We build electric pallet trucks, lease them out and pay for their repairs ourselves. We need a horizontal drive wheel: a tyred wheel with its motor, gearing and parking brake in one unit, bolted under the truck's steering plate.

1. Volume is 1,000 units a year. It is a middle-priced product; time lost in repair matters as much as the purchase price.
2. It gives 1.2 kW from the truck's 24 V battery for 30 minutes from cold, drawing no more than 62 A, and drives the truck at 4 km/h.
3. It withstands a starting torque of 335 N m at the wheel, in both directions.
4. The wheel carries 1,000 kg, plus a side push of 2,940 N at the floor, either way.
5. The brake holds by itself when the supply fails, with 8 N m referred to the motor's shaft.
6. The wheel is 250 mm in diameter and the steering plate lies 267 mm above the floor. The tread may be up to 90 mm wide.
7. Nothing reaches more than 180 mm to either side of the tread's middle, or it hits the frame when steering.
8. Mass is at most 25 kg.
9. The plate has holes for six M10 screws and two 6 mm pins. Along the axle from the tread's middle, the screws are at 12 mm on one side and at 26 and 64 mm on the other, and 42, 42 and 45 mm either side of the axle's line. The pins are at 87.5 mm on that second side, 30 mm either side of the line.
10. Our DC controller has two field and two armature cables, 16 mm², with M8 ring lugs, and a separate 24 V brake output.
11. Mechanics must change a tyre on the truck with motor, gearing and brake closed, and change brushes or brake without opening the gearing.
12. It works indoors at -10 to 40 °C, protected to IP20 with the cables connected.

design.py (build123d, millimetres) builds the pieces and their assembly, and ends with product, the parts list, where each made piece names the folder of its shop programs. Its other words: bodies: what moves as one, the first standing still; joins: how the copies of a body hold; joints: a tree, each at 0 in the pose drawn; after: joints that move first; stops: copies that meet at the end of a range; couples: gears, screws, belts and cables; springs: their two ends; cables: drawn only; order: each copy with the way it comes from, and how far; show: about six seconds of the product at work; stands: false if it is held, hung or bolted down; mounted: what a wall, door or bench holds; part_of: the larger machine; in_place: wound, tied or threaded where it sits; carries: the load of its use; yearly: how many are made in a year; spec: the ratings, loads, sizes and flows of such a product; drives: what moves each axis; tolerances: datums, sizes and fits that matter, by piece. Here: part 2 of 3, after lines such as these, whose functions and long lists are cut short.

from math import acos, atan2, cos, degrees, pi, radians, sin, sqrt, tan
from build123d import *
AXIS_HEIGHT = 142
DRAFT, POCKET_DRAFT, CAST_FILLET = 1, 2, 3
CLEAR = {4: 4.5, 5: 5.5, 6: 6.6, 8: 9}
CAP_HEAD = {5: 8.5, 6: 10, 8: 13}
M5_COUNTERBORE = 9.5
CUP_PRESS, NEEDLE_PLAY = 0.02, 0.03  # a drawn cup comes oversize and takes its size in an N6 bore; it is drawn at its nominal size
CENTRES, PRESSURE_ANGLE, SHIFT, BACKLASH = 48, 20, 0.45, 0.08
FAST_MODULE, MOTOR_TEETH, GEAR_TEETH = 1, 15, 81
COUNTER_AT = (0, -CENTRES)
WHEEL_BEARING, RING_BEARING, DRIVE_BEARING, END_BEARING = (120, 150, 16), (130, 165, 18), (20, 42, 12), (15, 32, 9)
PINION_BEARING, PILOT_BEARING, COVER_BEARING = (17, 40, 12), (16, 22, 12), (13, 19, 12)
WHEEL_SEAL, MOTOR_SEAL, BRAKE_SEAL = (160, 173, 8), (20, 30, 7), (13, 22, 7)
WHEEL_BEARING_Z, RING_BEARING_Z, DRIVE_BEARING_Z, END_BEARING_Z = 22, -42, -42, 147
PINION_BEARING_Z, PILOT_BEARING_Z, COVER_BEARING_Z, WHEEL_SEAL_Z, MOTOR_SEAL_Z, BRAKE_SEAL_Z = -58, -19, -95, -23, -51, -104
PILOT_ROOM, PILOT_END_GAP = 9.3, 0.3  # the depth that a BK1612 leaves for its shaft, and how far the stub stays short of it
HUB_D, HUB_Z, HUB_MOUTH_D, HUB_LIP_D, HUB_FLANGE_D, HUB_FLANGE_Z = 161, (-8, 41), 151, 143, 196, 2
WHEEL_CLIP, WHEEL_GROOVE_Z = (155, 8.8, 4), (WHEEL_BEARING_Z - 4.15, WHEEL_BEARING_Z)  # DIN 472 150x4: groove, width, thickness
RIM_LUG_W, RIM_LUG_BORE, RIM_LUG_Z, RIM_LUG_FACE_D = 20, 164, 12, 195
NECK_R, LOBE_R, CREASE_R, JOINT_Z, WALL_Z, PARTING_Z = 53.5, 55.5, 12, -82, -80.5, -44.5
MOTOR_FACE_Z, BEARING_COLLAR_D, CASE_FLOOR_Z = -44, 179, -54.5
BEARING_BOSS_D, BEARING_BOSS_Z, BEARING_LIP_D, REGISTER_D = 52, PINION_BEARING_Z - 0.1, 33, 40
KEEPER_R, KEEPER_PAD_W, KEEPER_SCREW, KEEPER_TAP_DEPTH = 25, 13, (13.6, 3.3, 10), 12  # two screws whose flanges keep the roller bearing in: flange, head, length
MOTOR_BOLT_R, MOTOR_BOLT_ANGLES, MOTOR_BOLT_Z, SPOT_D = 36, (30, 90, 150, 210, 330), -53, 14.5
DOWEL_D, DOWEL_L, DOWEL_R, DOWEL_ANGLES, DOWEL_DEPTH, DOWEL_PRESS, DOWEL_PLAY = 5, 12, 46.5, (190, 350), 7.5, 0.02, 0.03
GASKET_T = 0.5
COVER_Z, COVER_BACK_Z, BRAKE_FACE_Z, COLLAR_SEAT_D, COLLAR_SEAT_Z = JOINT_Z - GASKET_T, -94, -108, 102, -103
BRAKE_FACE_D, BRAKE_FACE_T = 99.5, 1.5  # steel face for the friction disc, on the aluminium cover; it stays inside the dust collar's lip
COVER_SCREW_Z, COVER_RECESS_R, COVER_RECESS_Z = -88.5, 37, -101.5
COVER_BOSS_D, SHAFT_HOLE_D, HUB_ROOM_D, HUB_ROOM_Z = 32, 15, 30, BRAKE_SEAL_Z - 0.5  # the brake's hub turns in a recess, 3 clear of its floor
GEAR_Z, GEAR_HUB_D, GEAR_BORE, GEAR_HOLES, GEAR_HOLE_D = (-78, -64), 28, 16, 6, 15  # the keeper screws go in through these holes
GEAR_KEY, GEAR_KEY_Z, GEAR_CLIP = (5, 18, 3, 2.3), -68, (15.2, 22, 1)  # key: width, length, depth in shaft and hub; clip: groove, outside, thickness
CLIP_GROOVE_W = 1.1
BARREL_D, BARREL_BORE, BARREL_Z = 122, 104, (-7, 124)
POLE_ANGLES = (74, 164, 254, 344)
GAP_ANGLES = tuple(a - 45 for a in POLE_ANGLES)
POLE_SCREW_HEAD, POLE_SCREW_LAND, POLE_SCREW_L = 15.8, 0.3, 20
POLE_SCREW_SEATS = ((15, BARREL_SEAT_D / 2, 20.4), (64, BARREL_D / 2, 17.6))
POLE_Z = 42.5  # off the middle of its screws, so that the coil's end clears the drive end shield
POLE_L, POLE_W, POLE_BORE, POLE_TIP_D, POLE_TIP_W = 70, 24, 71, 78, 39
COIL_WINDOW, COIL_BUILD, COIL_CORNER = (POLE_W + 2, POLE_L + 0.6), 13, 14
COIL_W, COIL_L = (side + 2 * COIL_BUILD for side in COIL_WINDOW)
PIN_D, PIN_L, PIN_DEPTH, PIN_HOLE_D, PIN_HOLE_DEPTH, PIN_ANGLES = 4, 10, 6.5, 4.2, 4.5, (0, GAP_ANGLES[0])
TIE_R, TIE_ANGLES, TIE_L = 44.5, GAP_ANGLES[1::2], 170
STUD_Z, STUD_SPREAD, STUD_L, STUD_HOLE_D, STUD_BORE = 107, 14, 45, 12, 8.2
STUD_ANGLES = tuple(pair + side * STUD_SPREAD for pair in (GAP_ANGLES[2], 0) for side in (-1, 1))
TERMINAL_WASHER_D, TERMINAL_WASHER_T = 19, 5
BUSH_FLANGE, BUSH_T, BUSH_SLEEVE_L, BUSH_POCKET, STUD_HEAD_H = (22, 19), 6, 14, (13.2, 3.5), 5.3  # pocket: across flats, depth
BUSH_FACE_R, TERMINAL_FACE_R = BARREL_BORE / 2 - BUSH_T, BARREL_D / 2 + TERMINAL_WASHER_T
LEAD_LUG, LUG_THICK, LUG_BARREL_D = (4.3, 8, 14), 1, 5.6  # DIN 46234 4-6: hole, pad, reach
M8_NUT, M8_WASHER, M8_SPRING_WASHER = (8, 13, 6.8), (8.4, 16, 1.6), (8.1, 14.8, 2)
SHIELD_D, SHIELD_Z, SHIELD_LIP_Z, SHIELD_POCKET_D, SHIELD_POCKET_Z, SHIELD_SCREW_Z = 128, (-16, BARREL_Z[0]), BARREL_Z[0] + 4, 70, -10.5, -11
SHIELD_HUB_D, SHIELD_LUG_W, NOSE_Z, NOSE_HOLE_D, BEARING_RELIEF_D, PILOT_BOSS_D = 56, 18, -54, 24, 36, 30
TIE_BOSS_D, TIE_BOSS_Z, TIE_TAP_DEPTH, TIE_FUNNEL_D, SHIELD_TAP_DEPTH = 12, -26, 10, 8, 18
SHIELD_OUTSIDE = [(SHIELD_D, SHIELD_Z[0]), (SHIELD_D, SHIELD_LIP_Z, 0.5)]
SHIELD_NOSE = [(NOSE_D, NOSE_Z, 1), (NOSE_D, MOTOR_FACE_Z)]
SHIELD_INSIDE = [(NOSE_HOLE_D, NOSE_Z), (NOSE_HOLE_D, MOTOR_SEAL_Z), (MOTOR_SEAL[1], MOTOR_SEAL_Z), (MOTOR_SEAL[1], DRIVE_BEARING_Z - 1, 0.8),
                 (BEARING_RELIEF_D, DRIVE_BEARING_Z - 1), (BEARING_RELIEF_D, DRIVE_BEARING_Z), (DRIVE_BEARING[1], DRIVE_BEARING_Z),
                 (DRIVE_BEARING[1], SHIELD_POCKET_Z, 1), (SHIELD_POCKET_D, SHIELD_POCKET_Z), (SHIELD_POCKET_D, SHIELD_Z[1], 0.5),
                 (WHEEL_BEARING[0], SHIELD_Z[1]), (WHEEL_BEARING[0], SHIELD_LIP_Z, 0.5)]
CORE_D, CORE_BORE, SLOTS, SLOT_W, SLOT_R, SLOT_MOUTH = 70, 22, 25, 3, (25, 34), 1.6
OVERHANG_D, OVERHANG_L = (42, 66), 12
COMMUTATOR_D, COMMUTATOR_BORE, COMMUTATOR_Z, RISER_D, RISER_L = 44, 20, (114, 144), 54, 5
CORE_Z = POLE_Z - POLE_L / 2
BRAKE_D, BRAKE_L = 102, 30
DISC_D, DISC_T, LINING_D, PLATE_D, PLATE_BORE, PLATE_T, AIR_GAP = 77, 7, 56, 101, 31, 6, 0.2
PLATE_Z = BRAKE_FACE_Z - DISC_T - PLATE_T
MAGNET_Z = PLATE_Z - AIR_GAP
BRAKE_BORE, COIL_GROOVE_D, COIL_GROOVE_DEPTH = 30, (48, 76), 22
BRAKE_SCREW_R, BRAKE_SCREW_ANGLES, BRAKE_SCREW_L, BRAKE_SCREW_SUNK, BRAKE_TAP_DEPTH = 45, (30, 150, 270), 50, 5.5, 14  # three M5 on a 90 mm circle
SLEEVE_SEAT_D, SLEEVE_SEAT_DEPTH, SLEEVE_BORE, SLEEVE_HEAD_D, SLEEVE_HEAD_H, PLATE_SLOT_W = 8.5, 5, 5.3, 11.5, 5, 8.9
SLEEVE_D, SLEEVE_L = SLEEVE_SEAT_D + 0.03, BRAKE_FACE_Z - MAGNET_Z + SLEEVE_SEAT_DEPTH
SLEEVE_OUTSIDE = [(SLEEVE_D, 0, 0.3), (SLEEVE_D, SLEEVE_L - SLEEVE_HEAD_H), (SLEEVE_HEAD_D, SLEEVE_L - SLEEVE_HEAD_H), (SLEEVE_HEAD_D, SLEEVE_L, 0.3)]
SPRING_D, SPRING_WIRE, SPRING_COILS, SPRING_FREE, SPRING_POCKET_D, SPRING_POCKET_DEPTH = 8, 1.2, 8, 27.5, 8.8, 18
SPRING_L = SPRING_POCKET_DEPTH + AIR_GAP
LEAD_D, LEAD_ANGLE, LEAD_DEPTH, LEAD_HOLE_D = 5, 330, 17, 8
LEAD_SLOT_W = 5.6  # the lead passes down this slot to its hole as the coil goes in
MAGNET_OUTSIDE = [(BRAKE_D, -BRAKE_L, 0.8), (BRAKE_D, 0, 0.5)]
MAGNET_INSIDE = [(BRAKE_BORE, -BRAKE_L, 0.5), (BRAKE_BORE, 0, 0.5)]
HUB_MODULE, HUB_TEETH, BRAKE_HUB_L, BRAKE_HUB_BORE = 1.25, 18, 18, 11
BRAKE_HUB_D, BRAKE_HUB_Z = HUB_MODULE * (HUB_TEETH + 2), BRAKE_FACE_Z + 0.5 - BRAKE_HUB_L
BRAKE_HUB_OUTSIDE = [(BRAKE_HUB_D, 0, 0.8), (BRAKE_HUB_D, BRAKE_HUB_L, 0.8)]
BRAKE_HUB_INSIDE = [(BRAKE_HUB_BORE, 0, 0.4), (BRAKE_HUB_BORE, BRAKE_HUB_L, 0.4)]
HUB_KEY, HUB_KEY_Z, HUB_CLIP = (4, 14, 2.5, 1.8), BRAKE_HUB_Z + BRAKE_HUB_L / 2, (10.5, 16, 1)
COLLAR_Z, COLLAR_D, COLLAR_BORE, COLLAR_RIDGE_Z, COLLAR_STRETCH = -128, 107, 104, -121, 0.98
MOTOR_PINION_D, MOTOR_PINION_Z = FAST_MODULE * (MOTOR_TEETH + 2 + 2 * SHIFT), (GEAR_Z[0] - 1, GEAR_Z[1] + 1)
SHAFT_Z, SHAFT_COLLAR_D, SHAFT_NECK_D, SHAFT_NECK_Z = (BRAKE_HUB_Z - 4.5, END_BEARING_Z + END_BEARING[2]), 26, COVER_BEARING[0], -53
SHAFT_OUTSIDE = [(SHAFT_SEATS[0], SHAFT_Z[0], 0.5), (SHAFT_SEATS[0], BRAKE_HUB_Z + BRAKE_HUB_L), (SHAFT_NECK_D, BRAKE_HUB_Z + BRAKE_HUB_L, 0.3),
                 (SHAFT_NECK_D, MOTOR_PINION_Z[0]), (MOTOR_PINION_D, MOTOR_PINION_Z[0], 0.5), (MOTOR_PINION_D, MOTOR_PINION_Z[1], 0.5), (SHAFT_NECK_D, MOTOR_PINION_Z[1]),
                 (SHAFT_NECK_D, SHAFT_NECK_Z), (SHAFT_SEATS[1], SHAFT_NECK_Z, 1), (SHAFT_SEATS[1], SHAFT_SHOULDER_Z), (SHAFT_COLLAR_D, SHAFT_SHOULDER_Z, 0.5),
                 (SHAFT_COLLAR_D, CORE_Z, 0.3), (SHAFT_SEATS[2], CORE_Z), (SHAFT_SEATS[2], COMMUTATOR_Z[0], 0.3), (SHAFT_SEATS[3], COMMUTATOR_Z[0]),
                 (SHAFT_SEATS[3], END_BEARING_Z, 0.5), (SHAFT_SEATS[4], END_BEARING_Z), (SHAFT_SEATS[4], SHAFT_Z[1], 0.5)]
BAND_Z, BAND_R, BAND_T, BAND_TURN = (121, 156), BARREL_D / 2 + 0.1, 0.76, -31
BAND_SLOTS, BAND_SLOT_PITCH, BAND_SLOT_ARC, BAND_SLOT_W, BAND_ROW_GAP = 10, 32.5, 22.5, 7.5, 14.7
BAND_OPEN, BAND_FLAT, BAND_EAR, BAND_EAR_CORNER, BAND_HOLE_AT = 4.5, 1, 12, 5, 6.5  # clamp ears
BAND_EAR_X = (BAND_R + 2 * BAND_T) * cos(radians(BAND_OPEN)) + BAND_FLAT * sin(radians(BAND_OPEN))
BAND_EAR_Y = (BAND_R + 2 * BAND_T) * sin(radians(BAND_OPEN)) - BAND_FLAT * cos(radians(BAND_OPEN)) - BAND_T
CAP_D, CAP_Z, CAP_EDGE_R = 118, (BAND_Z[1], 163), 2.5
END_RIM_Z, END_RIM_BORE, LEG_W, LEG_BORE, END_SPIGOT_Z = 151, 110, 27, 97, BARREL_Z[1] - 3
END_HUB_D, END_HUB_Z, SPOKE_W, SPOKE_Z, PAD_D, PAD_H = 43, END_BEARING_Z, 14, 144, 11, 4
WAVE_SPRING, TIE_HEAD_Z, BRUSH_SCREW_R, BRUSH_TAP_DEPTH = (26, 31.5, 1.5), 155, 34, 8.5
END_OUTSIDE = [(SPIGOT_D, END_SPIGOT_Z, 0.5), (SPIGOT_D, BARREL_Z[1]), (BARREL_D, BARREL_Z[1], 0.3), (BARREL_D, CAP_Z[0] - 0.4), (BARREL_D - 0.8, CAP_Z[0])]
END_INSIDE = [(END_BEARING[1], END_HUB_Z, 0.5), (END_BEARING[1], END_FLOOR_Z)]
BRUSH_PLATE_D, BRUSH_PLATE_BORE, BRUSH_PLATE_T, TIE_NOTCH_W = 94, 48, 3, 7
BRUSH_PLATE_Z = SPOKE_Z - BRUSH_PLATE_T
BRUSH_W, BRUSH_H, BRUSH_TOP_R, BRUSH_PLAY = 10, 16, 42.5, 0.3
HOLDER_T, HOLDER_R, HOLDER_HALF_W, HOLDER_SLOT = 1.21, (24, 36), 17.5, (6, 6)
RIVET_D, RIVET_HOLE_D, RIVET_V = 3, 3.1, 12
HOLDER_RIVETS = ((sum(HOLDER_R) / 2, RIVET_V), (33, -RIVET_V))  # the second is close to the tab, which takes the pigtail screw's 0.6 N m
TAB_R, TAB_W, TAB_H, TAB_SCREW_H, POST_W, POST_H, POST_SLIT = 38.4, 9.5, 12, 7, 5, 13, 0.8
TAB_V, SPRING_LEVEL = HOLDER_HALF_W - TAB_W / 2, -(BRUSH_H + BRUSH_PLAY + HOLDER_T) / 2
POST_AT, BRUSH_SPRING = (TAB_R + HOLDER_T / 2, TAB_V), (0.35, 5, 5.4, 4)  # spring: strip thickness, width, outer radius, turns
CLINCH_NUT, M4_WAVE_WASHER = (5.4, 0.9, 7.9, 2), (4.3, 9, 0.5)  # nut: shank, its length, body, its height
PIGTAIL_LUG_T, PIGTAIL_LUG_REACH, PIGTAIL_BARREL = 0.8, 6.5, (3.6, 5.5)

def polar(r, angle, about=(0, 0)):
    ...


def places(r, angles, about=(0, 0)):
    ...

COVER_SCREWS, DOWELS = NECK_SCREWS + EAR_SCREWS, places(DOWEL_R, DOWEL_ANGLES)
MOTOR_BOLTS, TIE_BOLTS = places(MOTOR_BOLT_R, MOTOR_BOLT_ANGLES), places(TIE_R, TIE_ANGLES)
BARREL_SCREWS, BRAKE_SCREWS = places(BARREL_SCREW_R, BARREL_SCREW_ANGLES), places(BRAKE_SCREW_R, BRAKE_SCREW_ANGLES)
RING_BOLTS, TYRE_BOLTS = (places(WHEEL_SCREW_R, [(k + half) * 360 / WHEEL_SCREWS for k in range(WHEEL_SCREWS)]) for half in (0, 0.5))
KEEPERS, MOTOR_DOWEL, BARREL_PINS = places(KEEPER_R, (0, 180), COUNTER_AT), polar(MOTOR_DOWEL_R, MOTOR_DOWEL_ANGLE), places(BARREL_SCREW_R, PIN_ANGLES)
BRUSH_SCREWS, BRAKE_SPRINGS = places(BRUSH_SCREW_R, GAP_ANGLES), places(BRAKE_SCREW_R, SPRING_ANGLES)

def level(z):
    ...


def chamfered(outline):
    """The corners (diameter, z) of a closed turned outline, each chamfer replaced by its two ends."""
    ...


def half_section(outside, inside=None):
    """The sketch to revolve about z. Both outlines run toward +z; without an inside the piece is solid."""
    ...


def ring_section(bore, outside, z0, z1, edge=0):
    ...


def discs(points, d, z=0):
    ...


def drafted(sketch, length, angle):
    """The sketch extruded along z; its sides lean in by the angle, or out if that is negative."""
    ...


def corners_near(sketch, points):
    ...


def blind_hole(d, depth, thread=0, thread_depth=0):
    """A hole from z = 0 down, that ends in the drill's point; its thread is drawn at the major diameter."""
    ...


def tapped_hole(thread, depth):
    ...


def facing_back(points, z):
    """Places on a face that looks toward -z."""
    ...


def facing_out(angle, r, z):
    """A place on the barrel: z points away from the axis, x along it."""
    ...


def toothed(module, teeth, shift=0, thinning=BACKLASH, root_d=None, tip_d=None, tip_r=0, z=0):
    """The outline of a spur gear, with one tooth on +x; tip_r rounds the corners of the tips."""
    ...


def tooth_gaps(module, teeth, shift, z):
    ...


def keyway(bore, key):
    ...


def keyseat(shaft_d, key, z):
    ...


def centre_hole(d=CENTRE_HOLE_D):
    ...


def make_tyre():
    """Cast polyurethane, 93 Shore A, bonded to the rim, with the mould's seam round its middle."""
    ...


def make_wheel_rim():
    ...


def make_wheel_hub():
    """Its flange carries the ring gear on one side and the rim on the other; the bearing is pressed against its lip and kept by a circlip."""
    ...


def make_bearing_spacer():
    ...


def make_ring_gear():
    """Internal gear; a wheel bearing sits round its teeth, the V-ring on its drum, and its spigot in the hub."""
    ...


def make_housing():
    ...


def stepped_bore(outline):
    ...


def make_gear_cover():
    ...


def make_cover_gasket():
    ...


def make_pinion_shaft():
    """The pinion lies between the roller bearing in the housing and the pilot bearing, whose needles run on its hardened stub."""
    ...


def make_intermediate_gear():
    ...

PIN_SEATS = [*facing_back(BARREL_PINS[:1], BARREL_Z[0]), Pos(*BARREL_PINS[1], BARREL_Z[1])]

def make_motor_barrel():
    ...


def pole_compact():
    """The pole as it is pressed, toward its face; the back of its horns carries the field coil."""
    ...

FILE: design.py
def make_pole_shoe():
    with BuildPart() as pole:
        add(pole_compact())
        with Locations(*[facing_out(0, BARREL_BORE / 2, z - POLE_Z) for z, *_ in POLE_SCREW_SEATS]):
            Hole(8 / 2, 20)
    return pole.part


def make_field_coil():
    with BuildPart() as coil:
        with BuildSketch(Plane.YZ):
            RectangleRounded(COIL_W, COIL_L, COIL_CORNER)
            Rectangle(*COIL_WINDOW, mode=Mode.SUBTRACT)
        extrude(amount=BARREL_BORE)
        revolve(ring_section(POLE_TIP_D, BARREL_BORE, -COIL_L, COIL_L), Axis.Z, mode=Mode.INTERSECT)
    return coil.part


def shield_casting(stock=0):
    """The drive end shield as it leaves the sand: a flange with the pilot bearing's boss, and a star of five bolt lugs that leaves room for the pinion."""
    with BuildPart() as casting:
        add(drafted(discs([(0, 0)], SHIELD_D + 2 * stock + 0.6, SHIELD_Z[0]), SHIELD_LIP_Z + stock - SHIELD_Z[0], DRAFT))
        with BuildSketch(level(SHIELD_Z[0])) as star:
            Circle(SHIELD_HUB_D / 2)
            for x, y in (*MOTOR_BOLTS, MOTOR_DOWEL):
                SlotCenterPoint((0.75 * x, 0.75 * y), (x, y), SHIELD_LUG_W)
            SlotCenterPoint((Vector(MOTOR_BOLTS[-1]) + Vector(MOTOR_DOWEL)) / 2, MOTOR_DOWEL, SHIELD_LUG_W)
            fillet([v for v in star.vertices() if abs(Vector(v).length - SHIELD_HUB_D / 2) < 0.01 and abs(v.Y) > 0.1], CAST_FILLET)
        add(drafted(star.sketch, MOTOR_FACE_Z - stock - SHIELD_Z[0], DRAFT))
        fillet([e for e in casting.edges().filter_by_position(Axis.Z, SHIELD_Z[0], SHIELD_Z[0]) if e.length < SHIELD_D], CAST_FILLET - 1)
        add(drafted(discs([(0, 0)], REGISTER_D + 2 * stock + 0.5, MOTOR_FACE_Z), NOSE_Z - stock - MOTOR_FACE_Z, DRAFT))
        add(drafted(discs([COUNTER_AT], PILOT_BOSS_D, SHIELD_Z[0]), PILOT_BEARING_Z - stock - SHIELD_Z[0], POCKET_DRAFT))
        for bolt in TIE_BOLTS:
            add(drafted(discs([bolt], TIE_BOSS_D, TIE_BOSS_Z), SHIELD_Z[0] - TIE_BOSS_Z, -POCKET_DRAFT))
    return casting.part


def make_drive_end_shield():
    with BuildPart() as shield:
        add(shield_casting())
        for outline, before, after in ((SHIELD_OUTSIDE, (140, SHIELD_Z[0]), (0, SHIELD_LIP_Z)), (SHIELD_NOSE, (0, NOSE_Z), (60, MOTOR_FACE_Z))):
            corners = chamfered([before] + outline + [after])[1:-1]
            revolve(half_section([(140, corners[0][1]), (140, corners[-1][1])], corners), Axis.Z, mode=Mode.SUBTRACT)
        add(stepped_bore(chamfered(SHIELD_INSIDE + [(SHIELD_D, SHIELD_LIP_Z)])[:-1]), mode=Mode.SUBTRACT)
        with Locations(COUNTER_AT):
            seat = PILOT_BEARING[1] - CUP_PRESS
            add(stepped_bore([(seat + 1, PILOT_BEARING_Z), (seat, PILOT_BEARING_Z + 0.5), (seat, SHIELD_Z[1])]), mode=Mode.SUBTRACT)
        with Locations(*facing_back(MOTOR_BOLTS, MOTOR_FACE_Z)):
            add(tapped_hole(8, SHIELD_TAP_DEPTH), mode=Mode.SUBTRACT)
        with Locations(*facing_back([MOTOR_DOWEL], MOTOR_FACE_Z)):
            add(blind_hole(DOWEL_D - DOWEL_PRESS, DOWEL_DEPTH), mode=Mode.SUBTRACT)
        with Locations(*facing_back(BARREL_SCREWS, SHIELD_Z[0])):
            CounterBoreHole(CLEAR[5] / 2, M5_COUNTERBORE / 2, SHIELD_SCREW_Z - SHIELD_Z[0], 12)
        with Locations(*[(*p, SHIELD_Z[1]) for p in TIE_BOLTS]):
            add(tapped_hole(5, TIE_TAP_DEPTH), mode=Mode.SUBTRACT)
            add(centre_hole(TIE_FUNNEL_D), mode=Mode.SUBTRACT)
        with Locations((*BARREL_PINS[0], SHIELD_Z[1])):
            add(blind_hole(PIN_HOLE_D, PIN_HOLE_DEPTH), mode=Mode.SUBTRACT)
    return shield.part


def make_motor_shaft():
    """The armature's shaft, with the first pinion cut on it; beyond the pinion its hardened neck runs in the cover's needle bearing and seal, and ends in the brake hub's seat."""
    with BuildPart() as shaft:
        revolve(half_section(SHAFT_OUTSIDE), Axis.Z)
        extrude(tooth_gaps(FAST_MODULE, MOTOR_TEETH, SHIFT, MOTOR_PINION_Z[0]), amount=MOTOR_PINION_Z[1] - MOTOR_PINION_Z[0], mode=Mode.SUBTRACT)
        revolve(ring_section(HUB_CLIP[0], SHAFT_COLLAR_D, BRAKE_HUB_Z - CLIP_GROOVE_W, BRAKE_HUB_Z), Axis.Z, mode=Mode.SUBTRACT)
        extrude(keyseat(BRAKE_HUB_BORE, HUB_KEY, HUB_KEY_Z), amount=HUB_KEY[0], mode=Mode.SUBTRACT)
        with Locations((0, 0, SHAFT_Z[1]), *facing_back([(0, 0)], SHAFT_Z[0])):
            add(centre_hole(), mode=Mode.SUBTRACT)
    return shaft.part


def make_armature_core():
    with BuildPart() as core:
        revolve(ring_section(CORE_BORE, CORE_D, 0, POLE_L, 0.5), Axis.Z)
        with BuildSketch():
            with PolarLocations(sum(SLOT_R) / 2, SLOTS):
                Rectangle(SLOT_R[1] - SLOT_R[0], SLOT_W)
                Rectangle(SLOT_R[1] - SLOT_R[0], SLOT_MOUTH, align=(Align.MIN, Align.CENTER))
        extrude(amount=POLE_L, mode=Mode.SUBTRACT)
    return core.part


def make_armature_winding():
    """Wave winding, two turns a coil: the bars in the slots, both overhangs and the leads to the risers."""
    riser = COMMUTATOR_Z[0] - CORE_Z
    with BuildPart() as winding:
        with BuildSketch(Plane.XZ):
            with Locations(*[(sum(OVERHANG_D) / 4, z) for z in (-OVERHANG_L / 2 - 0.5, POLE_L + OVERHANG_L / 2 + 0.5)]):
                RectangleRounded((OVERHANG_D[1] - OVERHANG_D[0]) / 2, OVERHANG_L, 4)
        revolve(axis=Axis.Z)
        with BuildSketch(level(-OVERHANG_L / 2)):
            with PolarLocations(SLOT_R[0], SLOTS):
                Rectangle(OVERHANG_D[1] / 2 - 0.3 - SLOT_R[0], SLOT_W, align=(Align.MIN, Align.CENTER))
        extrude(amount=POLE_L + OVERHANG_L)
        with BuildSketch(level(POLE_L + OVERHANG_L / 2)):
            with PolarLocations(RISER_D / 2 - 2.5, SLOTS):
                Rectangle(4, SLOT_W - 0.4)
        extrude(amount=riser - POLE_L - OVERHANG_L / 2)
    return winding.part


def make_commutator():
    length = COMMUTATOR_Z[1] - COMMUTATOR_Z[0]
    with BuildPart() as commutator:
        revolve(half_section([(RISER_D, 0), (RISER_D, RISER_L), (COMMUTATOR_D, RISER_L), (COMMUTATOR_D, length, 0.5)],
                             [(COMMUTATOR_BORE, 0, 0.5), (COMMUTATOR_BORE, length, 0.5)]), Axis.Z)
        with BuildSketch():
            with PolarLocations(COMMUTATOR_D / 2 - 1, SLOTS, 180 / SLOTS):
                Rectangle(RISER_L + 2, 0.7, align=(Align.MIN, Align.CENTER))
        extrude(amount=length, mode=Mode.SUBTRACT)
    return commutator.part


def end_shield_casting(stock=0):
    """The commutator end shield as cast: a cap with four legs and spokes, parted at the step behind the band."""
    lean, outside, tips, floor = tan(radians(DRAFT)), BARREL_D / 2 + stock + 0.1, END_SPIGOT_Z - stock, CAP_Z[0]
    rim, hub, edge = (END_RIM_BORE / 2 - 0.4, floor), (END_HUB_D / 2 + 0.5, floor), (CAP_D / 2 - 0.3, CAP_Z[1])
    legs = drafted(cross(LEG_W, tips), floor + 1 - tips, -POCKET_DRAFT)
    with BuildPart() as casting:
        with BuildSketch(Plane.XZ) as cup:
            Polygon((0, CAP_Z[1]), (0, END_HUB_Z - stock), (END_HUB_D / 2, END_HUB_Z - stock), hub, rim, (rim[0] + (floor - tips) * 2 * lean, tips), (outside, tips),
                    (outside + (floor - tips) * lean, floor), (CAP_D / 2, floor), edge, align=None)
            fillet(corners_near(cup, [rim, hub, edge]), CAP_EDGE_R)
        revolve(axis=Axis.Z)
        add(revolve(ring_section(LEG_BORE, 2 * BARREL_D, tips, END_RIM_Z), Axis.Z, mode=Mode.PRIVATE) - legs, mode=Mode.SUBTRACT)
        leg_bore = [(LEG_BORE + 2 * stock * lean, tips), (LEG_BORE - 2 * (floor + 1 - END_SPIGOT_Z) * lean, floor + 1)]
        add(revolve(half_section([(CAP_D - 2, tips), (CAP_D - 2, floor + 1)], leg_bore), Axis.Z, mode=Mode.PRIVATE) & legs)
        with BuildPart(mode=Mode.PRIVATE) as spoke:
            with BuildSketch(Plane.YZ.offset(END_HUB_D / 2 - 4)) as section:
                roots = [(side * (SPOKE_W / 2 + 0.3), floor - 0.3) for side in (-1, 1)]
                Polygon((-SPOKE_W / 2, SPOKE_Z + PAD_H), roots[0], (-SPOKE_W, floor + 0.8), (SPOKE_W, floor + 0.8), roots[1], (SPOKE_W / 2, SPOKE_Z + PAD_H), align=None)
                fillet(corners_near(section, roots), CAST_FILLET - 0.8)
            extrude(amount=(LEG_BORE - END_HUB_D) / 2 + 5)
            add(drafted(discs([(BRUSH_SCREW_R, 0)], PAD_D, SPOKE_Z - stock), PAD_H + 1 + stock, -POCKET_DRAFT))
        with PolarLocations(0, len(GAP_ANGLES), GAP_ANGLES[0]):
            add(spoke.part)
    return casting.part


def cross(width, z):
    with BuildSketch(level(z)) as sketch:
        for angle in GAP_ANGLES[:2]:
            Rectangle(BARREL_D + 20, width, angle)
    return sketch.sketch


def make_commutator_end_shield():
    with BuildPart() as shield:
        add(end_shield_casting())
        corners = chamfered([(0, END_SPIGOT_Z)] + END_OUTSIDE)[1:]
        revolve(half_section([(140, END_SPIGOT_Z), (140, CAP_Z[0])], corners), Axis.Z, mode=Mode.SUBTRACT)
        add(stepped_bore(chamfered([(END_HUB_D, END_HUB_Z)] + END_INSIDE)[1:]), mode=Mode.SUBTRACT)
        with Locations(*facing_back(BRUSH_SCREWS, SPOKE_Z)):
            add(tapped_hole(4, BRUSH_TAP_DEPTH), mode=Mode.SUBTRACT)
        with Locations(*[(*p, CAP_Z[1]) for p in TIE_BOLTS]):
            CounterBoreHole(CLEAR[5] / 2, M5_COUNTERBORE / 2, CAP_Z[1] - TIE_HEAD_Z, 20)
        with Locations(*facing_back(BARREL_PINS[1:], BARREL_Z[1])):
            add(blind_hole(PIN_HOLE_D, PIN_HOLE_DEPTH), mode=Mode.SUBTRACT)
    return shield.part


def on_brushes(point):
    return [polar(Vector(point).length, a + degrees(atan2(point[1], point[0]))) for a in POLE_ANGLES]


RIVETS = [place for rivet in HOLDER_RIVETS for place in on_brushes(rivet)]


def make_brush_plate():
    with BuildPart() as plate:
        with BuildSketch():
            Circle(BRUSH_PLATE_D / 2)
            Circle(BRUSH_PLATE_BORE / 2, mode=Mode.SUBTRACT)
            for angle in GAP_ANGLES:
                SlotCenterPoint(polar(BRUSH_PLATE_D / 2, angle), polar(TIE_R, angle), TIE_NOTCH_W, mode=Mode.SUBTRACT)
            for points, d in ((BRUSH_SCREWS, CLEAR[4]), (RIVETS, RIVET_HOLE_D)):
                with Locations(*points):
                    Circle(d / 2, mode=Mode.SUBTRACT)
        extrude(amount=BRUSH_PLATE_T)
    return plate.part


ON_TAB = Location(Plane((TAB_R, -TAB_V, -TAB_SCREW_H), x_dir=(0, 0, -1), z_dir=(-1, 0, 0)))


def make_brush_holder():
    """A hat of brass strip; the brush plate at z = 0 closes it, and the slot lets the spring follow the brush through 10 mm of wear.

    One foot ends in the spring's slit post, the other in the tab for the pigtail's screw, which is reached through the shield's window.
    """
    t, half, high = HOLDER_T, (BRUSH_W + BRUSH_PLAY) / 2, BRUSH_H + BRUSH_PLAY
    with BuildPart() as holder:
        with BuildSketch(Plane.YZ.offset(HOLDER_R[0])) as section:
            Polygon((0, -high), (half, -high), (half, 0), (HOLDER_HALF_W, 0), (HOLDER_HALF_W, -t), (half + t, -t), (half + t, -high - t), (0, -high - t), align=None)
            mirror(about=Plane.YZ)
            fillet(corners_near(section, [(side * y, z) for side in (-1, 1) for y, z in ((half, -high), (half + t, -t))]), t)
            fillet(corners_near(section, [(side * y, z) for side in (-1, 1) for y, z in ((half, 0), (half + t, -high - t))]), 2 * t)
        extrude(amount=HOLDER_R[1] - HOLDER_R[0])
        for y, width, height in ((-TAB_V, TAB_W, TAB_H), (TAB_V, POST_W, POST_H)):
            with BuildSketch(Plane.XZ.offset(-y)) as tab:
                Polygon((HOLDER_R[1], 0), (HOLDER_R[1], -t), (TAB_R, -t), (TAB_R, -height), (TAB_R + t, -height), (TAB_R + t, 0), align=None)
                fillet(corners_near(tab, [(TAB_R, -t)]), t)
                fillet(corners_near(tab, [(TAB_R + t, 0)]), 2 * t)
            extrude(amount=width / 2, both=True)
        with Locations(ON_TAB):
            Hole(CLINCH_NUT[0] / 2, 2 * t)
        with Locations((*POST_AT, SPRING_LEVEL + BRUSH_SPRING[1] / 2)):
            Box(2 * t, POST_SLIT, POST_H, align=(Align.CENTER, Align.CENTER, Align.MAX), mode=Mode.SUBTRACT)
        with Locations(*HOLDER_RIVETS):
            Hole(RIVET_HOLE_D / 2)
        with Locations((HOLDER_R[1], half, SPRING_LEVEL)):
            Box(2 * HOLDER_SLOT[1], 4 * t, HOLDER_SLOT[0], mode=Mode.SUBTRACT)
    return holder.part


def make_brush():
    with BuildPart() as brush:
        Box(BRUSH_TOP_R, BRUSH_W, BRUSH_H, align=(Align.MIN, Align.CENTER, Align.MAX))
        chamfer(brush.edges().filter_by(Axis.X), 0.8)
        Cylinder(COMMUTATOR_D / 2, 3 * BRUSH_H, mode=Mode.SUBTRACT)
    return brush.part


def make_brush_spring():
    """A spiral of strip round its post; its doubled inner end lies in the post's slit and the tail bears on the brush."""
    t, width, outer, turns = BRUSH_SPRING
    inner = Vector(POST_W, HOLDER_T).length / 2 + t / 2
    spiral = [(inner + (outer - inner) * k / (12 * turns), -30 * k) for k in range(12 * turns + 1)]
    tip = (BRUSH_TOP_R - POST_AT[0] - 0.2 + t / 2, -POST_AT[1])
    with BuildPart() as spring:
        with BuildSketch():
            with BuildLine():
                sides = [[polar(r + way * t / 2, a) for r, a in spiral] for way in (-1, 1)]
                for side in sides:
                    Spline(*side)
                Line(sides[0][0], sides[1][0])
                Polyline(sides[0][-1], (tip[0] - t / 2, tip[1]), (tip[0] + t / 2, tip[1]), sides[1][-1])
            make_face()
            with Locations((-HOLDER_T, 0)):
                Rectangle(HOLDER_T + inner + t / 2, POST_SLIT, align=(Align.MIN, Align.CENTER))
        extrude(amount=width / 2, both=True)
    return spring.part


BAND_W = BAND_Z[1] - BAND_Z[0]
BAND_SLOT_ANGLES = [180 + (k - (BAND_SLOTS - 1) / 2) * BAND_SLOT_PITCH for k in range(BAND_SLOTS)]


def make_brush_band():
    t, r, end = BAND_T, BAND_R, BAND_EAR_X + BAND_EAR
    run = Vector(polar(BAND_FLAT, BAND_OPEN - 90))
    with BuildPart() as band:
        with BuildSketch():
            with BuildLine():
                for radius, ear_y in ((r, BAND_EAR_Y - t), (r + t, BAND_EAR_Y)):
                    start = Vector(polar(radius, BAND_OPEN))
                    ThreePointArc((-radius, 0), (0, radius), start)
                    Line(start, start + run)
                    TangentArc(start + run, (BAND_EAR_X, ear_y), tangent=run)
                    Line((BAND_EAR_X, ear_y), (end, ear_y))
                Line((end, BAND_EAR_Y - t), (end, BAND_EAR_Y))
                mirror(about=Plane.XZ)
            make_face()
        extrude(amount=BAND_W / 2, both=True)
        fillet(band.edges().filter_by(Axis.Y).group_by(Axis.X)[-1], BAND_EAR_CORNER)
        with BuildPart(mode=Mode.PRIVATE) as slots:
            with BuildSketch(Plane.XZ):
                with Locations((r, -BAND_ROW_GAP / 2), (r, BAND_ROW_GAP / 2)):
                    Rectangle(6 * t, BAND_SLOT_W)
            revolve(axis=Axis.Z, revolution_arc=BAND_SLOT_ARC)
        with PolarLocations(0, BAND_SLOTS, BAND_SLOT_ANGLES[0] - BAND_SLOT_ARC / 2, BAND_SLOTS * BAND_SLOT_PITCH):
            add(slots.part, mode=Mode.SUBTRACT)
        with Locations(Location((BAND_EAR_X + BAND_HOLE_AT, 0, 0), (90, 0, 0))):
            Hole(CLEAR[4] / 2, 10)
    return band.part


def barrel_face(d, z):
    """The barrel's round face as seen by a terminal piece, whose z is radial: a disc to extrude along x."""
    with BuildSketch(Plane.YZ) as sketch:
        with Locations((0, z - d / 2)):
            Circle(d / 2)
    return sketch.sketch


def make_terminal_bush():
    """Insulates a stud from inside and keeps it from turning: a hexagon pocket takes the stud's head, and the long flange is curved to the barrel's bore."""
    with BuildPart() as bush:
        with BuildSketch() as flange:
            RectangleRounded(*BUSH_FLANGE, 3)
        extrude(amount=BUSH_T, taper=DRAFT)
        extrude(barrel_face(BARREL_BORE, BUSH_T), amount=BUSH_FLANGE[0], both=True, mode=Mode.INTERSECT)
        extrude(discs([(0, 0)], STUD_HOLE_D - 0.1), amount=BUSH_SLEEVE_L, taper=DRAFT / 2)
        add(drafted(flange.sketch, -BUSH_POCKET[1], DRAFT))
        add(drafted(hexagon(BUSH_POCKET[0], 0), -BUSH_POCKET[1], -DRAFT), mode=Mode.SUBTRACT)
        add(drafted(discs([(0, 0)], STUD_BORE), BUSH_SLEEVE_L, -DRAFT / 2), mode=Mode.SUBTRACT)
    return bush.part


def make_terminal_washer():
    """Insulates a stud from outside; its underside is curved to the barrel."""
    with BuildPart() as washer:
        extrude(discs([(0, 0)], TERMINAL_WASHER_D), amount=-TERMINAL_WASHER_T - 1, taper=DRAFT)
        extrude(barrel_face(BARREL_D, -TERMINAL_WASHER_T), amount=TERMINAL_WASHER_D, both=True, mode=Mode.SUBTRACT)
        add(drafted(discs([(0, 0)], STUD_BORE), -TERMINAL_WASHER_T - 1, -DRAFT), mode=Mode.SUBTRACT)
    return washer.part


def make_ring_lug(hole, pad, reach):
    with BuildPart() as lug:
        with BuildSketch():
            Circle(pad / 2)
            Rectangle(reach - 5, LUG_BARREL_D - 1, align=(Align.MIN, Align.CENTER))
            Circle(hole / 2, mode=Mode.SUBTRACT)
        extrude(amount=-LUG_THICK)
        with BuildSketch(Plane.YZ.offset(reach)):
            with Locations((0, -LUG_BARREL_D / 2 - 0.2)):
                Circle(LUG_BARREL_D / 2)
        extrude(amount=-7)
    return lug.part


def make_pigtail_lug():
    with BuildPart() as lug:
        with BuildSketch():
            Circle(LEAD_LUG[1] / 2)
            Rectangle(PIGTAIL_LUG_REACH, PIGTAIL_BARREL[0] - 0.6, align=(Align.MIN, Align.CENTER))
            Circle(LEAD_LUG[0] / 2, mode=Mode.SUBTRACT)
        extrude(amount=-PIGTAIL_LUG_T)
        extrude(discs([(PIGTAIL_LUG_REACH, 0)], PIGTAIL_BARREL[0]), amount=-PIGTAIL_BARREL[1])
    return lug.part


# The brake

def lead_slot(width, reach, z=0):
    with BuildSketch(level(z)) as sketch:
        with PolarLocations(COIL_GROOVE_D[1] / 2 - 2, 1, LEAD_ANGLE):
            Rectangle(BRAKE_D, width, align=(Align.MIN, Align.CENTER))
        Circle(reach / 2, mode=Mode.INTERSECT)
    return sketch.sketch

def make_brake_magnet_body():
    with BuildPart() as body:
        revolve(half_section(MAGNET_OUTSIDE, MAGNET_INSIDE), Axis.Z)
        revolve(ring_section(*COIL_GROOVE_D, -COIL_GROOVE_DEPTH, 0), Axis.Z, mode=Mode.SUBTRACT)
        with Locations(*BRAKE_SPRINGS):
            Hole(SPRING_POCKET_D / 2, SPRING_POCKET_DEPTH)
        with Locations(*BRAKE_SCREWS):
            add(stepped_bore([(SLEEVE_SEAT_D, -SLEEVE_SEAT_DEPTH), (SLEEVE_SEAT_D, -0.3), (SLEEVE_SEAT_D + 0.6, 0)]), mode=Mode.SUBTRACT)
        with Locations(*facing_back(BRAKE_SCREWS, -BRAKE_L)):
            CounterBoreHole(CLEAR[5] / 2, M5_COUNTERBORE / 2, BRAKE_SCREW_SUNK, BRAKE_L)
        with Locations(facing_out(LEAD_ANGLE, BRAKE_D / 2, -LEAD_DEPTH)):
            Hole(LEAD_HOLE_D / 2, (BRAKE_D - COIL_GROOVE_D[1]) / 2 + 2)
        extrude(lead_slot(LEAD_SLOT_W, BRAKE_D + 2), amount=-LEAD_DEPTH, mode=Mode.SUBTRACT)
    return body.part


def make_brake_armature_plate():
    with BuildPart() as plate:
        with BuildSketch():
            Circle(PLATE_D / 2)
            Circle(PLATE_BORE / 2, mode=Mode.SUBTRACT)
            for angle in BRAKE_SCREW_ANGLES:
                SlotCenterPoint(polar(PLATE_D / 2, angle), polar(BRAKE_SCREW_R, angle), PLATE_SLOT_W, mode=Mode.SUBTRACT)
        extrude(amount=PLATE_T)
    return plate.part


def make_brake_face():
    """The friction disc's steel track on the gear cover, clamped under the brake's sleeves."""
    with BuildPart() as face_plate:
        with BuildSketch():
            Circle(BRAKE_FACE_D / 2)
            Circle(HUB_ROOM_D / 2, mode=Mode.SUBTRACT)
            with Locations(*BRAKE_SCREWS):
                Circle(CLEAR[5] / 2, mode=Mode.SUBTRACT)
        extrude(amount=BRAKE_FACE_T)
    return face_plate.part


def make_brake_hub():
    with BuildPart() as hub:
        revolve(half_section(BRAKE_HUB_OUTSIDE, BRAKE_HUB_INSIDE), Axis.Z)
        extrude(tooth_gaps(HUB_MODULE, HUB_TEETH, 0, 0), amount=BRAKE_HUB_L, mode=Mode.SUBTRACT)
        extrude(keyway(BRAKE_HUB_BORE, HUB_KEY), amount=BRAKE_HUB_L, mode=Mode.SUBTRACT)
    return hub.part


def make_friction_disc():
    with BuildPart() as disc:
        revolve(half_section([(DISC_D, 0), (DISC_D, DISC_T)], [(LINING_D, 0), (LINING_D, 1), (0, 1), (0, DISC_T - 1), (LINING_D, DISC_T - 1), (LINING_D, DISC_T)]), Axis.Z)
        extrude(toothed(HUB_MODULE, HUB_TEETH, 0, -BACKLASH, BRAKE_HUB_D - 3.6 * HUB_MODULE, BRAKE_HUB_D + 0.4), amount=DISC_T, dir=(0, 0, 1), mode=Mode.SUBTRACT)
    return disc.part


def make_brake_sleeve():
    with BuildPart() as sleeve:
        revolve(half_section(SLEEVE_OUTSIDE, [(SLEEVE_BORE, 0), (SLEEVE_BORE, SLEEVE_L)]), Axis.Z)
    return sleeve.part


def make_brake_spring():
    """The coil, drawn as a tube of its fitted length"""
    return make_ring(SPRING_D - 2 * SPRING_WIRE, SPRING_D, SPRING_L)


def make_brake_coil():
    """The potted coil; a tongue of its resin follows the lead into the slot and closes it."""
    with BuildPart() as coil:
        revolve(ring_section(COIL_GROOVE_D[0] + 0.4, COIL_GROOVE_D[1] - 0.4, -COIL_GROOVE_DEPTH, -1, 0.5), Axis.Z)
        extrude(lead_slot(LEAD_SLOT_W - 0.4, BRAKE_D - 0.4, -1.5), amount=1.5 - LEAD_DEPTH + LEAD_HOLE_D / 2 + 2)
    return coil.part


def make_lead_grommet():
    with BuildPart() as grommet:
        revolve(half_section([(LEAD_HOLE_D + 0.5, -8, 0.5), (LEAD_HOLE_D + 0.5, 0), (LEAD_HOLE_D + 3, 0), (LEAD_HOLE_D + 3, 2, 0.8)], [(LEAD_D, -8), (LEAD_D, 2)]), Axis.Z)
    return grommet.part


COLLAR_L, COLLAR_RIDGE, COLLAR_LIP = COLLAR_SEAT_Z - COLLAR_Z, COLLAR_RIDGE_Z - COLLAR_Z, 4


def make_dust_collar():
    """A rubber sleeve whose two lips are stretched over the magnet body and the cover's neck."""
    lips, bore, r = (BRAKE_D * COLLAR_STRETCH / 2, COLLAR_SEAT_D * COLLAR_STRETCH / 2), COLLAR_BORE / 2, COLLAR_D / 2
    with BuildPart() as collar:
        with BuildSketch(Plane.XZ):
            with BuildLine():
                Polyline((r - 0.2, COLLAR_RIDGE + 3), (r, COLLAR_L), (lips[1], COLLAR_L), (lips[1], COLLAR_L - COLLAR_LIP), (bore, COLLAR_L - COLLAR_LIP - 2),
                         (bore, COLLAR_LIP + 3), (lips[0], COLLAR_LIP), (lips[0], 0), (bore + 0.2, 0))
                Spline((bore + 0.2, 0), (r - 0.2, COLLAR_RIDGE / 2), (r + 0.5, COLLAR_RIDGE), (r - 0.2, COLLAR_RIDGE + 3))
            make_face()
        revolve(axis=Axis.Z)
    return collar.part


def make_brake_plug():
    grip, hollow = BRAKE_BORE + 0.7, BRAKE_BORE - 4
    with BuildPart() as plug:
        revolve(half_section([(BRAKE_BORE + 4, -1, 0.4), (BRAKE_BORE + 4, 0), (grip, 0), (grip, 7, 1)], [(0, -1), (0, 1), (hollow, 1), (hollow, 7)]), Axis.Z)
    return plug.part


# Standard parts

def make_ring(bore, outside, width, edge=0):
    with BuildPart() as ring:
        revolve(ring_section(bore, outside, 0, width, edge), Axis.Z)
    return ring.part


def ball_track(bore, outside, width, play=0):
    """The balls or rollers of a bearing, drawn as one round ring"""
    with BuildSketch(Plane.XZ) as sketch:
        with Locations(((bore + outside) / 4, width / 2)):
            Circle(0.14 * (outside - bore) + play)
    return sketch.sketch


def make_bearing_inner(bore, outside, width):
    with BuildPart() as ring:
        revolve(ring_section(bore, bore + 0.32 * (outside - bore), 0, width, 0.5), Axis.Z)
        revolve(ball_track(bore, outside, width, 0.02), Axis.Z, mode=Mode.SUBTRACT)
    return ring.part


def make_bearing_outer(bore, outside, width):
    """The outer ring, in one with the balls and the two seals"""
    inner, lip = bore + 0.32 * (outside - bore) + 0.2, outside - 0.25 * (outside - bore)
    with BuildPart() as ring:
        revolve(half_section([(outside, 0, 0.5), (outside, width, 0.5)], [(lip, 0), (lip, 0.3), (inner, 0.3), (inner, width - 0.3), (lip, width - 0.3), (lip, width)]), Axis.Z)
        revolve(ball_track(bore, outside, width), Axis.Z)
    return ring.part


def make_needle_bearing(bore, outside, width, room=0):
    """A drawn cup, in one with its needles; room: the free depth of one with a closed end"""
    inside = [(bore + 1, 0), (bore + 1, 1.2), (bore + NEEDLE_PLAY, 1.5)]
    inside += [(bore + NEEDLE_PLAY, room), (0, room), (0, width)] if room else [(bore + NEEDLE_PLAY, width - 1.5), (bore + 1, width - 1.2), (bore + 1, width)]
    with BuildPart() as cup:
        revolve(half_section([(outside, 0, 0.5), (outside, width, 0.5)], inside), Axis.Z)
    return cup.part


def make_v_ring(seat, outside, width):
    """An axial seal as fitted; its lip runs on a face at z = 0."""
    with BuildPart() as seal:
        revolve(half_section([(outside, 0), (outside, 0.6), (seat + 4, 3), (seat + 8, 3.5), (seat + 8, width, 1)], [(outside - 1.6, 0), (seat, 2.5), (seat, width)]), Axis.Z)
    return seal.part


def make_shaft_seal(bore, outside, width):
    """A lip seal with its back at z = 0."""
    with BuildPart() as seal:
        revolve(half_section([(outside, 0, 0.5), (outside, width, 0.3)],
                             [(bore + 1, 0), (bore + 1, 0.4 * width), (bore, 0.6 * width), (bore, 0.7 * width), (bore + 1.5, 0.85 * width), (bore + 3.5, 0.85 * width),
                              (bore + 3.5, 1.5), (outside - 3, 1.5), (outside - 3, width)]), Axis.Z)
    return seal.part


def make_circlip(groove, outside, thickness):
    with BuildPart() as clip:
        with BuildSketch():
            with Locations((-0.4, 0)):
                Circle(outside / 2 - 1)
            with Locations((outside / 2 - 1.8, 2.3), (outside / 2 - 1.8, -2.3)):
                Circle(1.8)
                Circle(0.8, mode=Mode.SUBTRACT)
            Circle(groove / 2, mode=Mode.SUBTRACT)
            Rectangle(outside, 1.2, align=(Align.MIN, Align.CENTER), mode=Mode.SUBTRACT)
        extrude(amount=-thickness)
    return clip.part


def make_bore_circlip(groove, width, thickness):
    with BuildPart() as clip:
        with BuildSketch():
            Circle(groove / 2)
            with Locations((width / 5, 0)):
                Circle(groove / 2 - 0.8 * width, mode=Mode.SUBTRACT)
            with Locations(*places(groove / 2 - 7, (-12, 12))):
                Circle(5)
                Circle(2, mode=Mode.SUBTRACT)
            Rectangle(groove, 2 * width + 2, align=(Align.MIN, Align.CENTER), mode=Mode.SUBTRACT)
        extrude(amount=thickness)
    return clip.part


def make_key(shaft_d, key):
    with BuildPart() as part:
        extrude(keyseat(shaft_d, key, 0), amount=key[0])
    return part.part


def hexagon(across_flats, z):
    with BuildSketch(level(z)) as sketch:
        RegularPolygon(across_flats / 2, 6, major_radius=False)
    return sketch.sketch


def cross_recess(size, z):
    with BuildSketch(level(z)) as sketch:
        Rectangle(size, size / 5)
        Rectangle(size / 5, size)
    return sketch.sketch


def make_cap_screw(d, length):
    with BuildPart() as screw:
        revolve(half_section([(d, -length, 0.6), (d, 0), (CAP_HEAD[d], 0), (CAP_HEAD[d], d, d / 10)]), Axis.Z)
        extrude(hexagon(round(0.8 * d), d), amount=-0.55 * d, mode=Mode.SUBTRACT)
    return screw.part


def make_flange_screw(d, flange, head, length):
    with BuildPart() as screw:
        revolve(half_section([(d, -length, 0.6), (d, 0), (flange, 0), (flange, 1.2), (0.75 * flange, 1.2), (0.75 * flange, head)]), Axis.Z)
        fillet(screw.edges().sort_by(Axis.Z)[-1], 2)
        extrude(hexagon(4, head), amount=-2.1, mode=Mode.SUBTRACT)
    return screw.part


def make_pan_screw(length):
    with BuildPart() as screw:
        revolve(half_section([(4, -length, 0.5), (4, 0), (8, 0), (8, 3.1)]), Axis.Z)
        fillet(screw.edges().sort_by(Axis.Z)[-1], 1.7)
        extrude(cross_recess(4, 3.1), amount=-1.8, mode=Mode.SUBTRACT)
    return screw.part


def make_pole_screw():
    cone, land = (POLE_SCREW_HEAD - 8) / 2, POLE_SCREW_LAND
    with BuildPart() as screw:
        revolve(half_section([(8, -POLE_SCREW_L, 0.6), (8, -land - cone), (POLE_SCREW_HEAD, -land), (POLE_SCREW_HEAD, 0)]), Axis.Z)
        with BuildPart(mode=Mode.PRIVATE) as recess:
            extrude(cross_recess(9, 0), amount=-4)
            Cone(1.5, 4.4, 4, align=(Align.CENTER, Align.CENTER, Align.MAX), mode=Mode.INTERSECT)
        add(recess.part, mode=Mode.SUBTRACT)
    return screw.part


def make_nut(d, across_flats, height):
    corner = across_flats / cos(pi / 6)
    with BuildPart() as nut:
        extrude(hexagon(across_flats, 0), amount=height)
        edge = (corner - across_flats) / 2 * tan(pi / 6)
        revolve(half_section([(across_flats - 0.2, 0), (corner + 0.1, edge), (corner + 0.1, height - edge), (across_flats - 0.2, height)], [(d, 0), (d, height)] if d else None),
                Axis.Z, mode=Mode.INTERSECT)
    return nut.part


def make_lock_nut():
    with BuildPart() as nut:
        add(make_nut(4, 7, 3.2))
        revolve(half_section([(6.6, 3.2), (6.6, 5, 0.5)], [(4, 3.2), (4, 5)]), Axis.Z)
    return nut.part


def make_clinch_nut():
    shank, sunk, body, height = CLINCH_NUT
    with BuildPart() as nut:
        revolve(half_section([(shank, -sunk), (shank, 0), (body, 0), (body, height)], [(4, -sunk), (4, height)]), Axis.Z)
    return nut.part


def make_terminal_stud():
    with BuildPart() as stud:
        add(make_nut(0, M8_NUT[1], STUD_HEAD_H))
        revolve(half_section([(8, -STUD_L, 0.6), (8, 0)]), Axis.Z)
    return stud.part


def make_rivet():
    grip = BRUSH_PLATE_T + HOLDER_T
    with BuildPart() as rivet:
        with BuildSketch(Plane.XZ):
            with BuildLine():
                Polyline((2.6, 0), (RIVET_D / 2, 0), (RIVET_D / 2, -grip), (2.6, -grip))
                TangentArc((0, -grip - 1.8), (2.6, -grip), tangent=(1, 0))
                Line((0, -grip - 1.8), (0, 1.8))
                TangentArc((0, 1.8), (2.6, 0), tangent=(1, 0))
            make_face()
        revolve(axis=Axis.Z)
    return rivet.part


# Places in the product: the wheel axis lies along x, and the foot stands on z = 0

UNIT = Location(Plane((0, 0, AXIS_HEIGHT), x_dir=(0, 1, 0), z_dir=(1, 0, 0)))
MESH, BACK = Rot(0, 0, -90), Rot(180, 0, 0)
MAIN, COUNTER = UNIT * MESH, UNIT * Pos(*COUNTER_AT) * MESH
ON_POLES = [UNIT * Rot(0, 0, a) for a in POLE_ANGLES]
ON_STUDS = [UNIT * facing_out(a, 0, STUD_Z) for a in STUD_ANGLES]
ON_TABS = [p * Pos(0, 0, BRUSH_PLATE_Z) * ON_TAB for p in ON_POLES]
ON_LEAD_LUGS = [p * Pos(0, 0, -HOLDER_T - LUG_THICK) * BACK for p in ON_TABS]
ON_PIGTAILS = [p * Pos(0, 0, -HOLDER_T - LUG_THICK) for p in ON_TABS]
ON_TAB_SCREWS = [p * Pos(0, 0, -PIGTAIL_LUG_T - M4_WAVE_WASHER[2]) for p in ON_PIGTAILS]
ON_BAND = UNIT * Pos(0, 0, sum(BAND_Z) / 2) * Rot(0, 0, BAND_TURN)
ON_EARS = ON_BAND * Pos(BAND_EAR_X + BAND_HOLE_AT, 0, 0) * Rot(-90, 0, 0)
NUT_R = TERMINAL_FACE_R + M8_WASHER[2] + M8_SPRING_WASHER[2]
LUG_SEAT_R = NUT_R + M8_NUT[2]
SPRING_WASHER_R = LUG_SEAT_R + 2 * M8_WASHER[2]


def up(z):
    return Pos(0, 0, z)


def at(points, z):
    return [UNIT * Pos(*p, z) for p in points]


if __name__ == "__main__":
    m5_screw, m6_screw, m8_screw = make_cap_screw(5, 16), make_cap_screw(6, 16), make_cap_screw(8, 25)
    tyre_screw, keeper_screw, barrel_dowel = make_cap_screw(8, 20), make_flange_screw(6, *KEEPER_SCREW), make_ring(0, PIN_D, PIN_L, 0.4)
    m5_short, brake_screw, tie_bolt, pole_screw = make_cap_screw(5, 12), make_cap_screw(5, BRAKE_SCREW_L), make_cap_screw(5, TIE_L), make_pole_screw()
    pole, coil, dowel = make_pole_shoe(), make_field_coil(), make_ring(0, DOWEL_D, DOWEL_L, 0.5)
    bush, terminal_washer, stud = make_terminal_bush(), make_terminal_washer(), make_terminal_stud()
    nut, washer, spring_washer = make_nut(*M8_NUT), make_ring(*M8_WASHER), make_ring(*M8_SPRING_WASHER)
    holder, brush, brush_spring, clinch_nut, rivet = make_brush_holder(), make_brush(), make_brush_spring(), make_clinch_nut(), make_rivet()
    lead_lug, pigtail_lug, tab_washer, tab_screw = make_ring_lug(*LEAD_LUG), make_pigtail_lug(), make_ring(*M4_WAVE_WASHER), make_pan_screw(6)
    plate_screw, sleeve, brake_spring = make_pan_screw(10), make_brake_sleeve(), make_brake_spring()
    assembly = Compound(children=[
        UNIT * make_housing(),  # Housing-1
        *[p * BACK * m8_screw for p in at(MOTOR_BOLTS, MOTOR_BOLT_Z)],  # Motor bolt, thread lock
        *[p * dowel for p in at(DOWELS, JOINT_Z - (GASKET_T + DOWEL_L) / 2) + at([MOTOR_DOWEL], MOTOR_FACE_Z - DOWEL_L / 2)],  # Dowel
        UNIT * up(COVER_Z) * make_cover_gasket(),  # Cover gasket-1
        UNIT * make_gear_cover(),  # Gear cover-1
        UNIT * up(COVER_BEARING_Z) * make_needle_bearing(*COVER_BEARING),  # Cover bearing-1
        UNIT * up(BRAKE_SEAL_Z) * make_shaft_seal(*BRAKE_SEAL),  # Cover seal-1
        *[p * BACK * m5_screw for p in at(COVER_SCREWS, COVER_SCREW_Z)],  # Cover screw, thread lock
        MAIN * make_tyre(),  # Tyre-1
        MAIN * make_wheel_rim(),  # Wheel rim-1
        *[MAIN * Pos(*p, RIM_LUG_Z) * washer for p in TYRE_BOLTS],  # Tyre washer
        *[MAIN * Pos(*p, RIM_LUG_Z + M8_WASHER[2]) * tyre_screw for p in TYRE_BOLTS],  # Tyre screw, thread lock
        MAIN * make_wheel_hub(),  # Wheel hub-1
        UNIT * up(WHEEL_BEARING_Z) * make_bearing_outer(*WHEEL_BEARING),  # Wheel bearing outer ring-1
        UNIT * up(WHEEL_BEARING_Z) * make_bearing_inner(*WHEEL_BEARING),  # Wheel bearing inner ring-1
        MAIN * up(WHEEL_GROOVE_Z[0]) * make_bore_circlip(*WHEEL_CLIP),  # Wheel circlip-1
        UNIT * up(SHIELD_LIP_Z) * make_bearing_spacer(),  # Bearing spacer-1
        MAIN * make_ring_gear(),  # Ring gear-1
        *[MAIN * Pos(*p, HUB_FLANGE_Z) * m6_screw for p in RING_BOLTS],  # Ring gear screw, thread lock
        UNIT * up(RING_BEARING_Z) * make_bearing_outer(*RING_BEARING),  # Ring gear bearing outer ring-1
        UNIT * up(RING_BEARING_Z) * make_bearing_inner(*RING_BEARING),  # Ring gear bearing inner ring-1
        UNIT * up(WHEEL_SEAL_Z) * make_v_ring(*WHEEL_SEAL),  # Wheel seal-1
        COUNTER * make_pinion_shaft(),  # Pinion shaft-1
        COUNTER * up(PINION_BEARING_Z) * make_bearing_inner(*PINION_BEARING),  # Pinion bearing inner ring-1
        COUNTER * up(PINION_BEARING_Z) * make_bearing_outer(*PINION_BEARING),  # Pinion bearing outer ring-1
        COUNTER * up(GEAR_KEY_Z) * make_key(GEAR_BORE, GEAR_KEY),  # Gear key-1
        COUNTER * up(GEAR_Z[0]) * make_intermediate_gear(),  # Intermediate gear-1
        COUNTER * up(GEAR_Z[0]) * make_circlip(*GEAR_CLIP),  # Gear circlip-1
        *[p * BACK * keeper_screw for p in at(KEEPERS, BEARING_BOSS_Z)],  # Keeper screw, thread lock
        COUNTER * up(PILOT_BEARING_Z) * make_needle_bearing(*PILOT_BEARING, PILOT_ROOM),  # Pilot bearing-1
        UNIT * make_motor_barrel(),  # Motor barrel-1
        *[UNIT * p * up(0.4 - PIN_DEPTH) * barrel_dowel for p in PIN_SEATS],  # Barrel dowel
        *[p * up(POLE_Z) * pole for p in ON_POLES],  # Pole shoe
        *[p * up(POLE_Z) * coil for p in ON_POLES],  # Field coil
        *[UNIT * facing_out(a, r - (sink - POLE_SCREW_HEAD) / 2 + POLE_SCREW_LAND, z) * Rot(0, 0, -12) * pole_screw for a in POLE_ANGLES for z, r, sink in POLE_SCREW_SEATS],  # Pole screw
        *[p * up(BUSH_FACE_R) * bush for p in ON_STUDS],  # Terminal bush
        *[p * up(BUSH_FACE_R) * BACK * stud for p in ON_STUDS],  # Terminal stud
        *[p * up(TERMINAL_FACE_R) * terminal_washer for p in ON_STUDS],  # Terminal washer
        *[p * up(TERMINAL_FACE_R) * washer for p in ON_STUDS],  # Steel washer
        *[p * up(r) * nut for r in (NUT_R, SPRING_WASHER_R + M8_SPRING_WASHER[2]) for p in ON_STUDS],  # Terminal nut
        *[p * up(r) * spring_washer for r in (NUT_R - M8_SPRING_WASHER[2], SPRING_WASHER_R) for p in ON_STUDS],  # Spring washer
        *[p * up(r) * washer for r in (LUG_SEAT_R, LUG_SEAT_R + M8_WASHER[2]) for p in ON_STUDS],  # Brass washer
        UNIT * make_drive_end_shield(),  # Drive end shield-1
        UNIT * up(MOTOR_SEAL_Z + MOTOR_SEAL[2]) * BACK * make_shaft_seal(*MOTOR_SEAL),  # Motor seal-1
        *[p * BACK * m5_short for p in at(BARREL_SCREWS, SHIELD_SCREW_Z)],  # Shield screw, thread lock
        MAIN * make_motor_shaft(),  # Motor shaft-1
        MAIN * up(CORE_Z) * make_armature_core(),  # Armature core-1
        MAIN * up(CORE_Z) * make_armature_winding(),  # Armature winding-1
        MAIN * up(COMMUTATOR_Z[0]) * make_commutator(),  # Commutator-1
        UNIT * up(DRIVE_BEARING_Z) * make_bearing_inner(*DRIVE_BEARING),  # Drive bearing inner ring-1
        UNIT * up(DRIVE_BEARING_Z) * make_bearing_outer(*DRIVE_BEARING),  # Drive bearing outer ring-1
        UNIT * up(END_BEARING_Z) * make_bearing_inner(*END_BEARING),  # End bearing inner ring-1
        UNIT * up(END_BEARING_Z) * make_bearing_outer(*END_BEARING),  # End bearing outer ring-1
        UNIT * up(SHAFT_Z[1]) * make_ring(*WAVE_SPRING, 0.4),  # Wave washer-1
        UNIT * make_commutator_end_shield(),  # Commutator end shield-1
        *[p * tie_bolt for p in at(TIE_BOLTS, TIE_HEAD_Z)],  # Tie bolt
        UNIT * up(BRUSH_PLATE_Z) * make_brush_plate(),  # Brush plate-1
        *[p * BACK * plate_screw for p in at(BRUSH_SCREWS, BRUSH_PLATE_Z)],  # Brush plate screw, thread lock
        *[p * up(BRUSH_PLATE_Z) * holder for p in ON_POLES],  # Brush holder
        *[p * rivet for p in at(RIVETS, SPOKE_Z)],  # Rivet
        *[p * up(BRUSH_PLATE_Z) * brush for p in ON_POLES],  # Brush
        *[p * Pos(*POST_AT, BRUSH_PLATE_Z + SPRING_LEVEL) * brush_spring for p in ON_POLES],  # Brush spring
        *[p * clinch_nut for p in ON_TABS],  # Clinch nut
        *[p * lead_lug for p in ON_LEAD_LUGS],  # Lead lug
        *[p * pigtail_lug for p in ON_PIGTAILS],  # Pigtail lug
        *[p * tab_washer for p in ON_TAB_SCREWS],  # Pigtail washer
        *[p * BACK * tab_screw for p in ON_TAB_SCREWS],  # Pigtail screw
        ON_BAND * make_brush_band(),  # Brush band-1
        ON_EARS * up(BAND_EAR_Y) * make_pan_screw(12),  # Band screw-1
        ON_EARS * up(-BAND_EAR_Y) * BACK * make_lock_nut(),  # Band nut-1
        MAIN * up(HUB_KEY_Z) * make_key(BRAKE_HUB_BORE, HUB_KEY),  # Hub key-1
        MAIN * up(BRAKE_HUB_Z) * make_brake_hub(),  # Brake hub-1
        MAIN * up(BRAKE_HUB_Z) * make_circlip(*HUB_CLIP),  # Hub circlip-1
        UNIT * up(BRAKE_FACE_Z) * make_brake_face(),  # Brake face-1
        MAIN * up(BRAKE_FACE_Z - DISC_T) * make_friction_disc(),  # Friction disc-1
        UNIT * up(PLATE_Z) * make_brake_armature_plate(),  # Brake armature plate-1
        *[p * sleeve for p in at(BRAKE_SCREWS, MAGNET_Z - SLEEVE_SEAT_DEPTH)],  # Brake sleeve
        *[p * brake_spring for p in at(BRAKE_SPRINGS, PLATE_Z - SPRING_L)],  # Brake spring
        UNIT * up(MAGNET_Z) * make_brake_magnet_body(),  # Brake magnet body-1
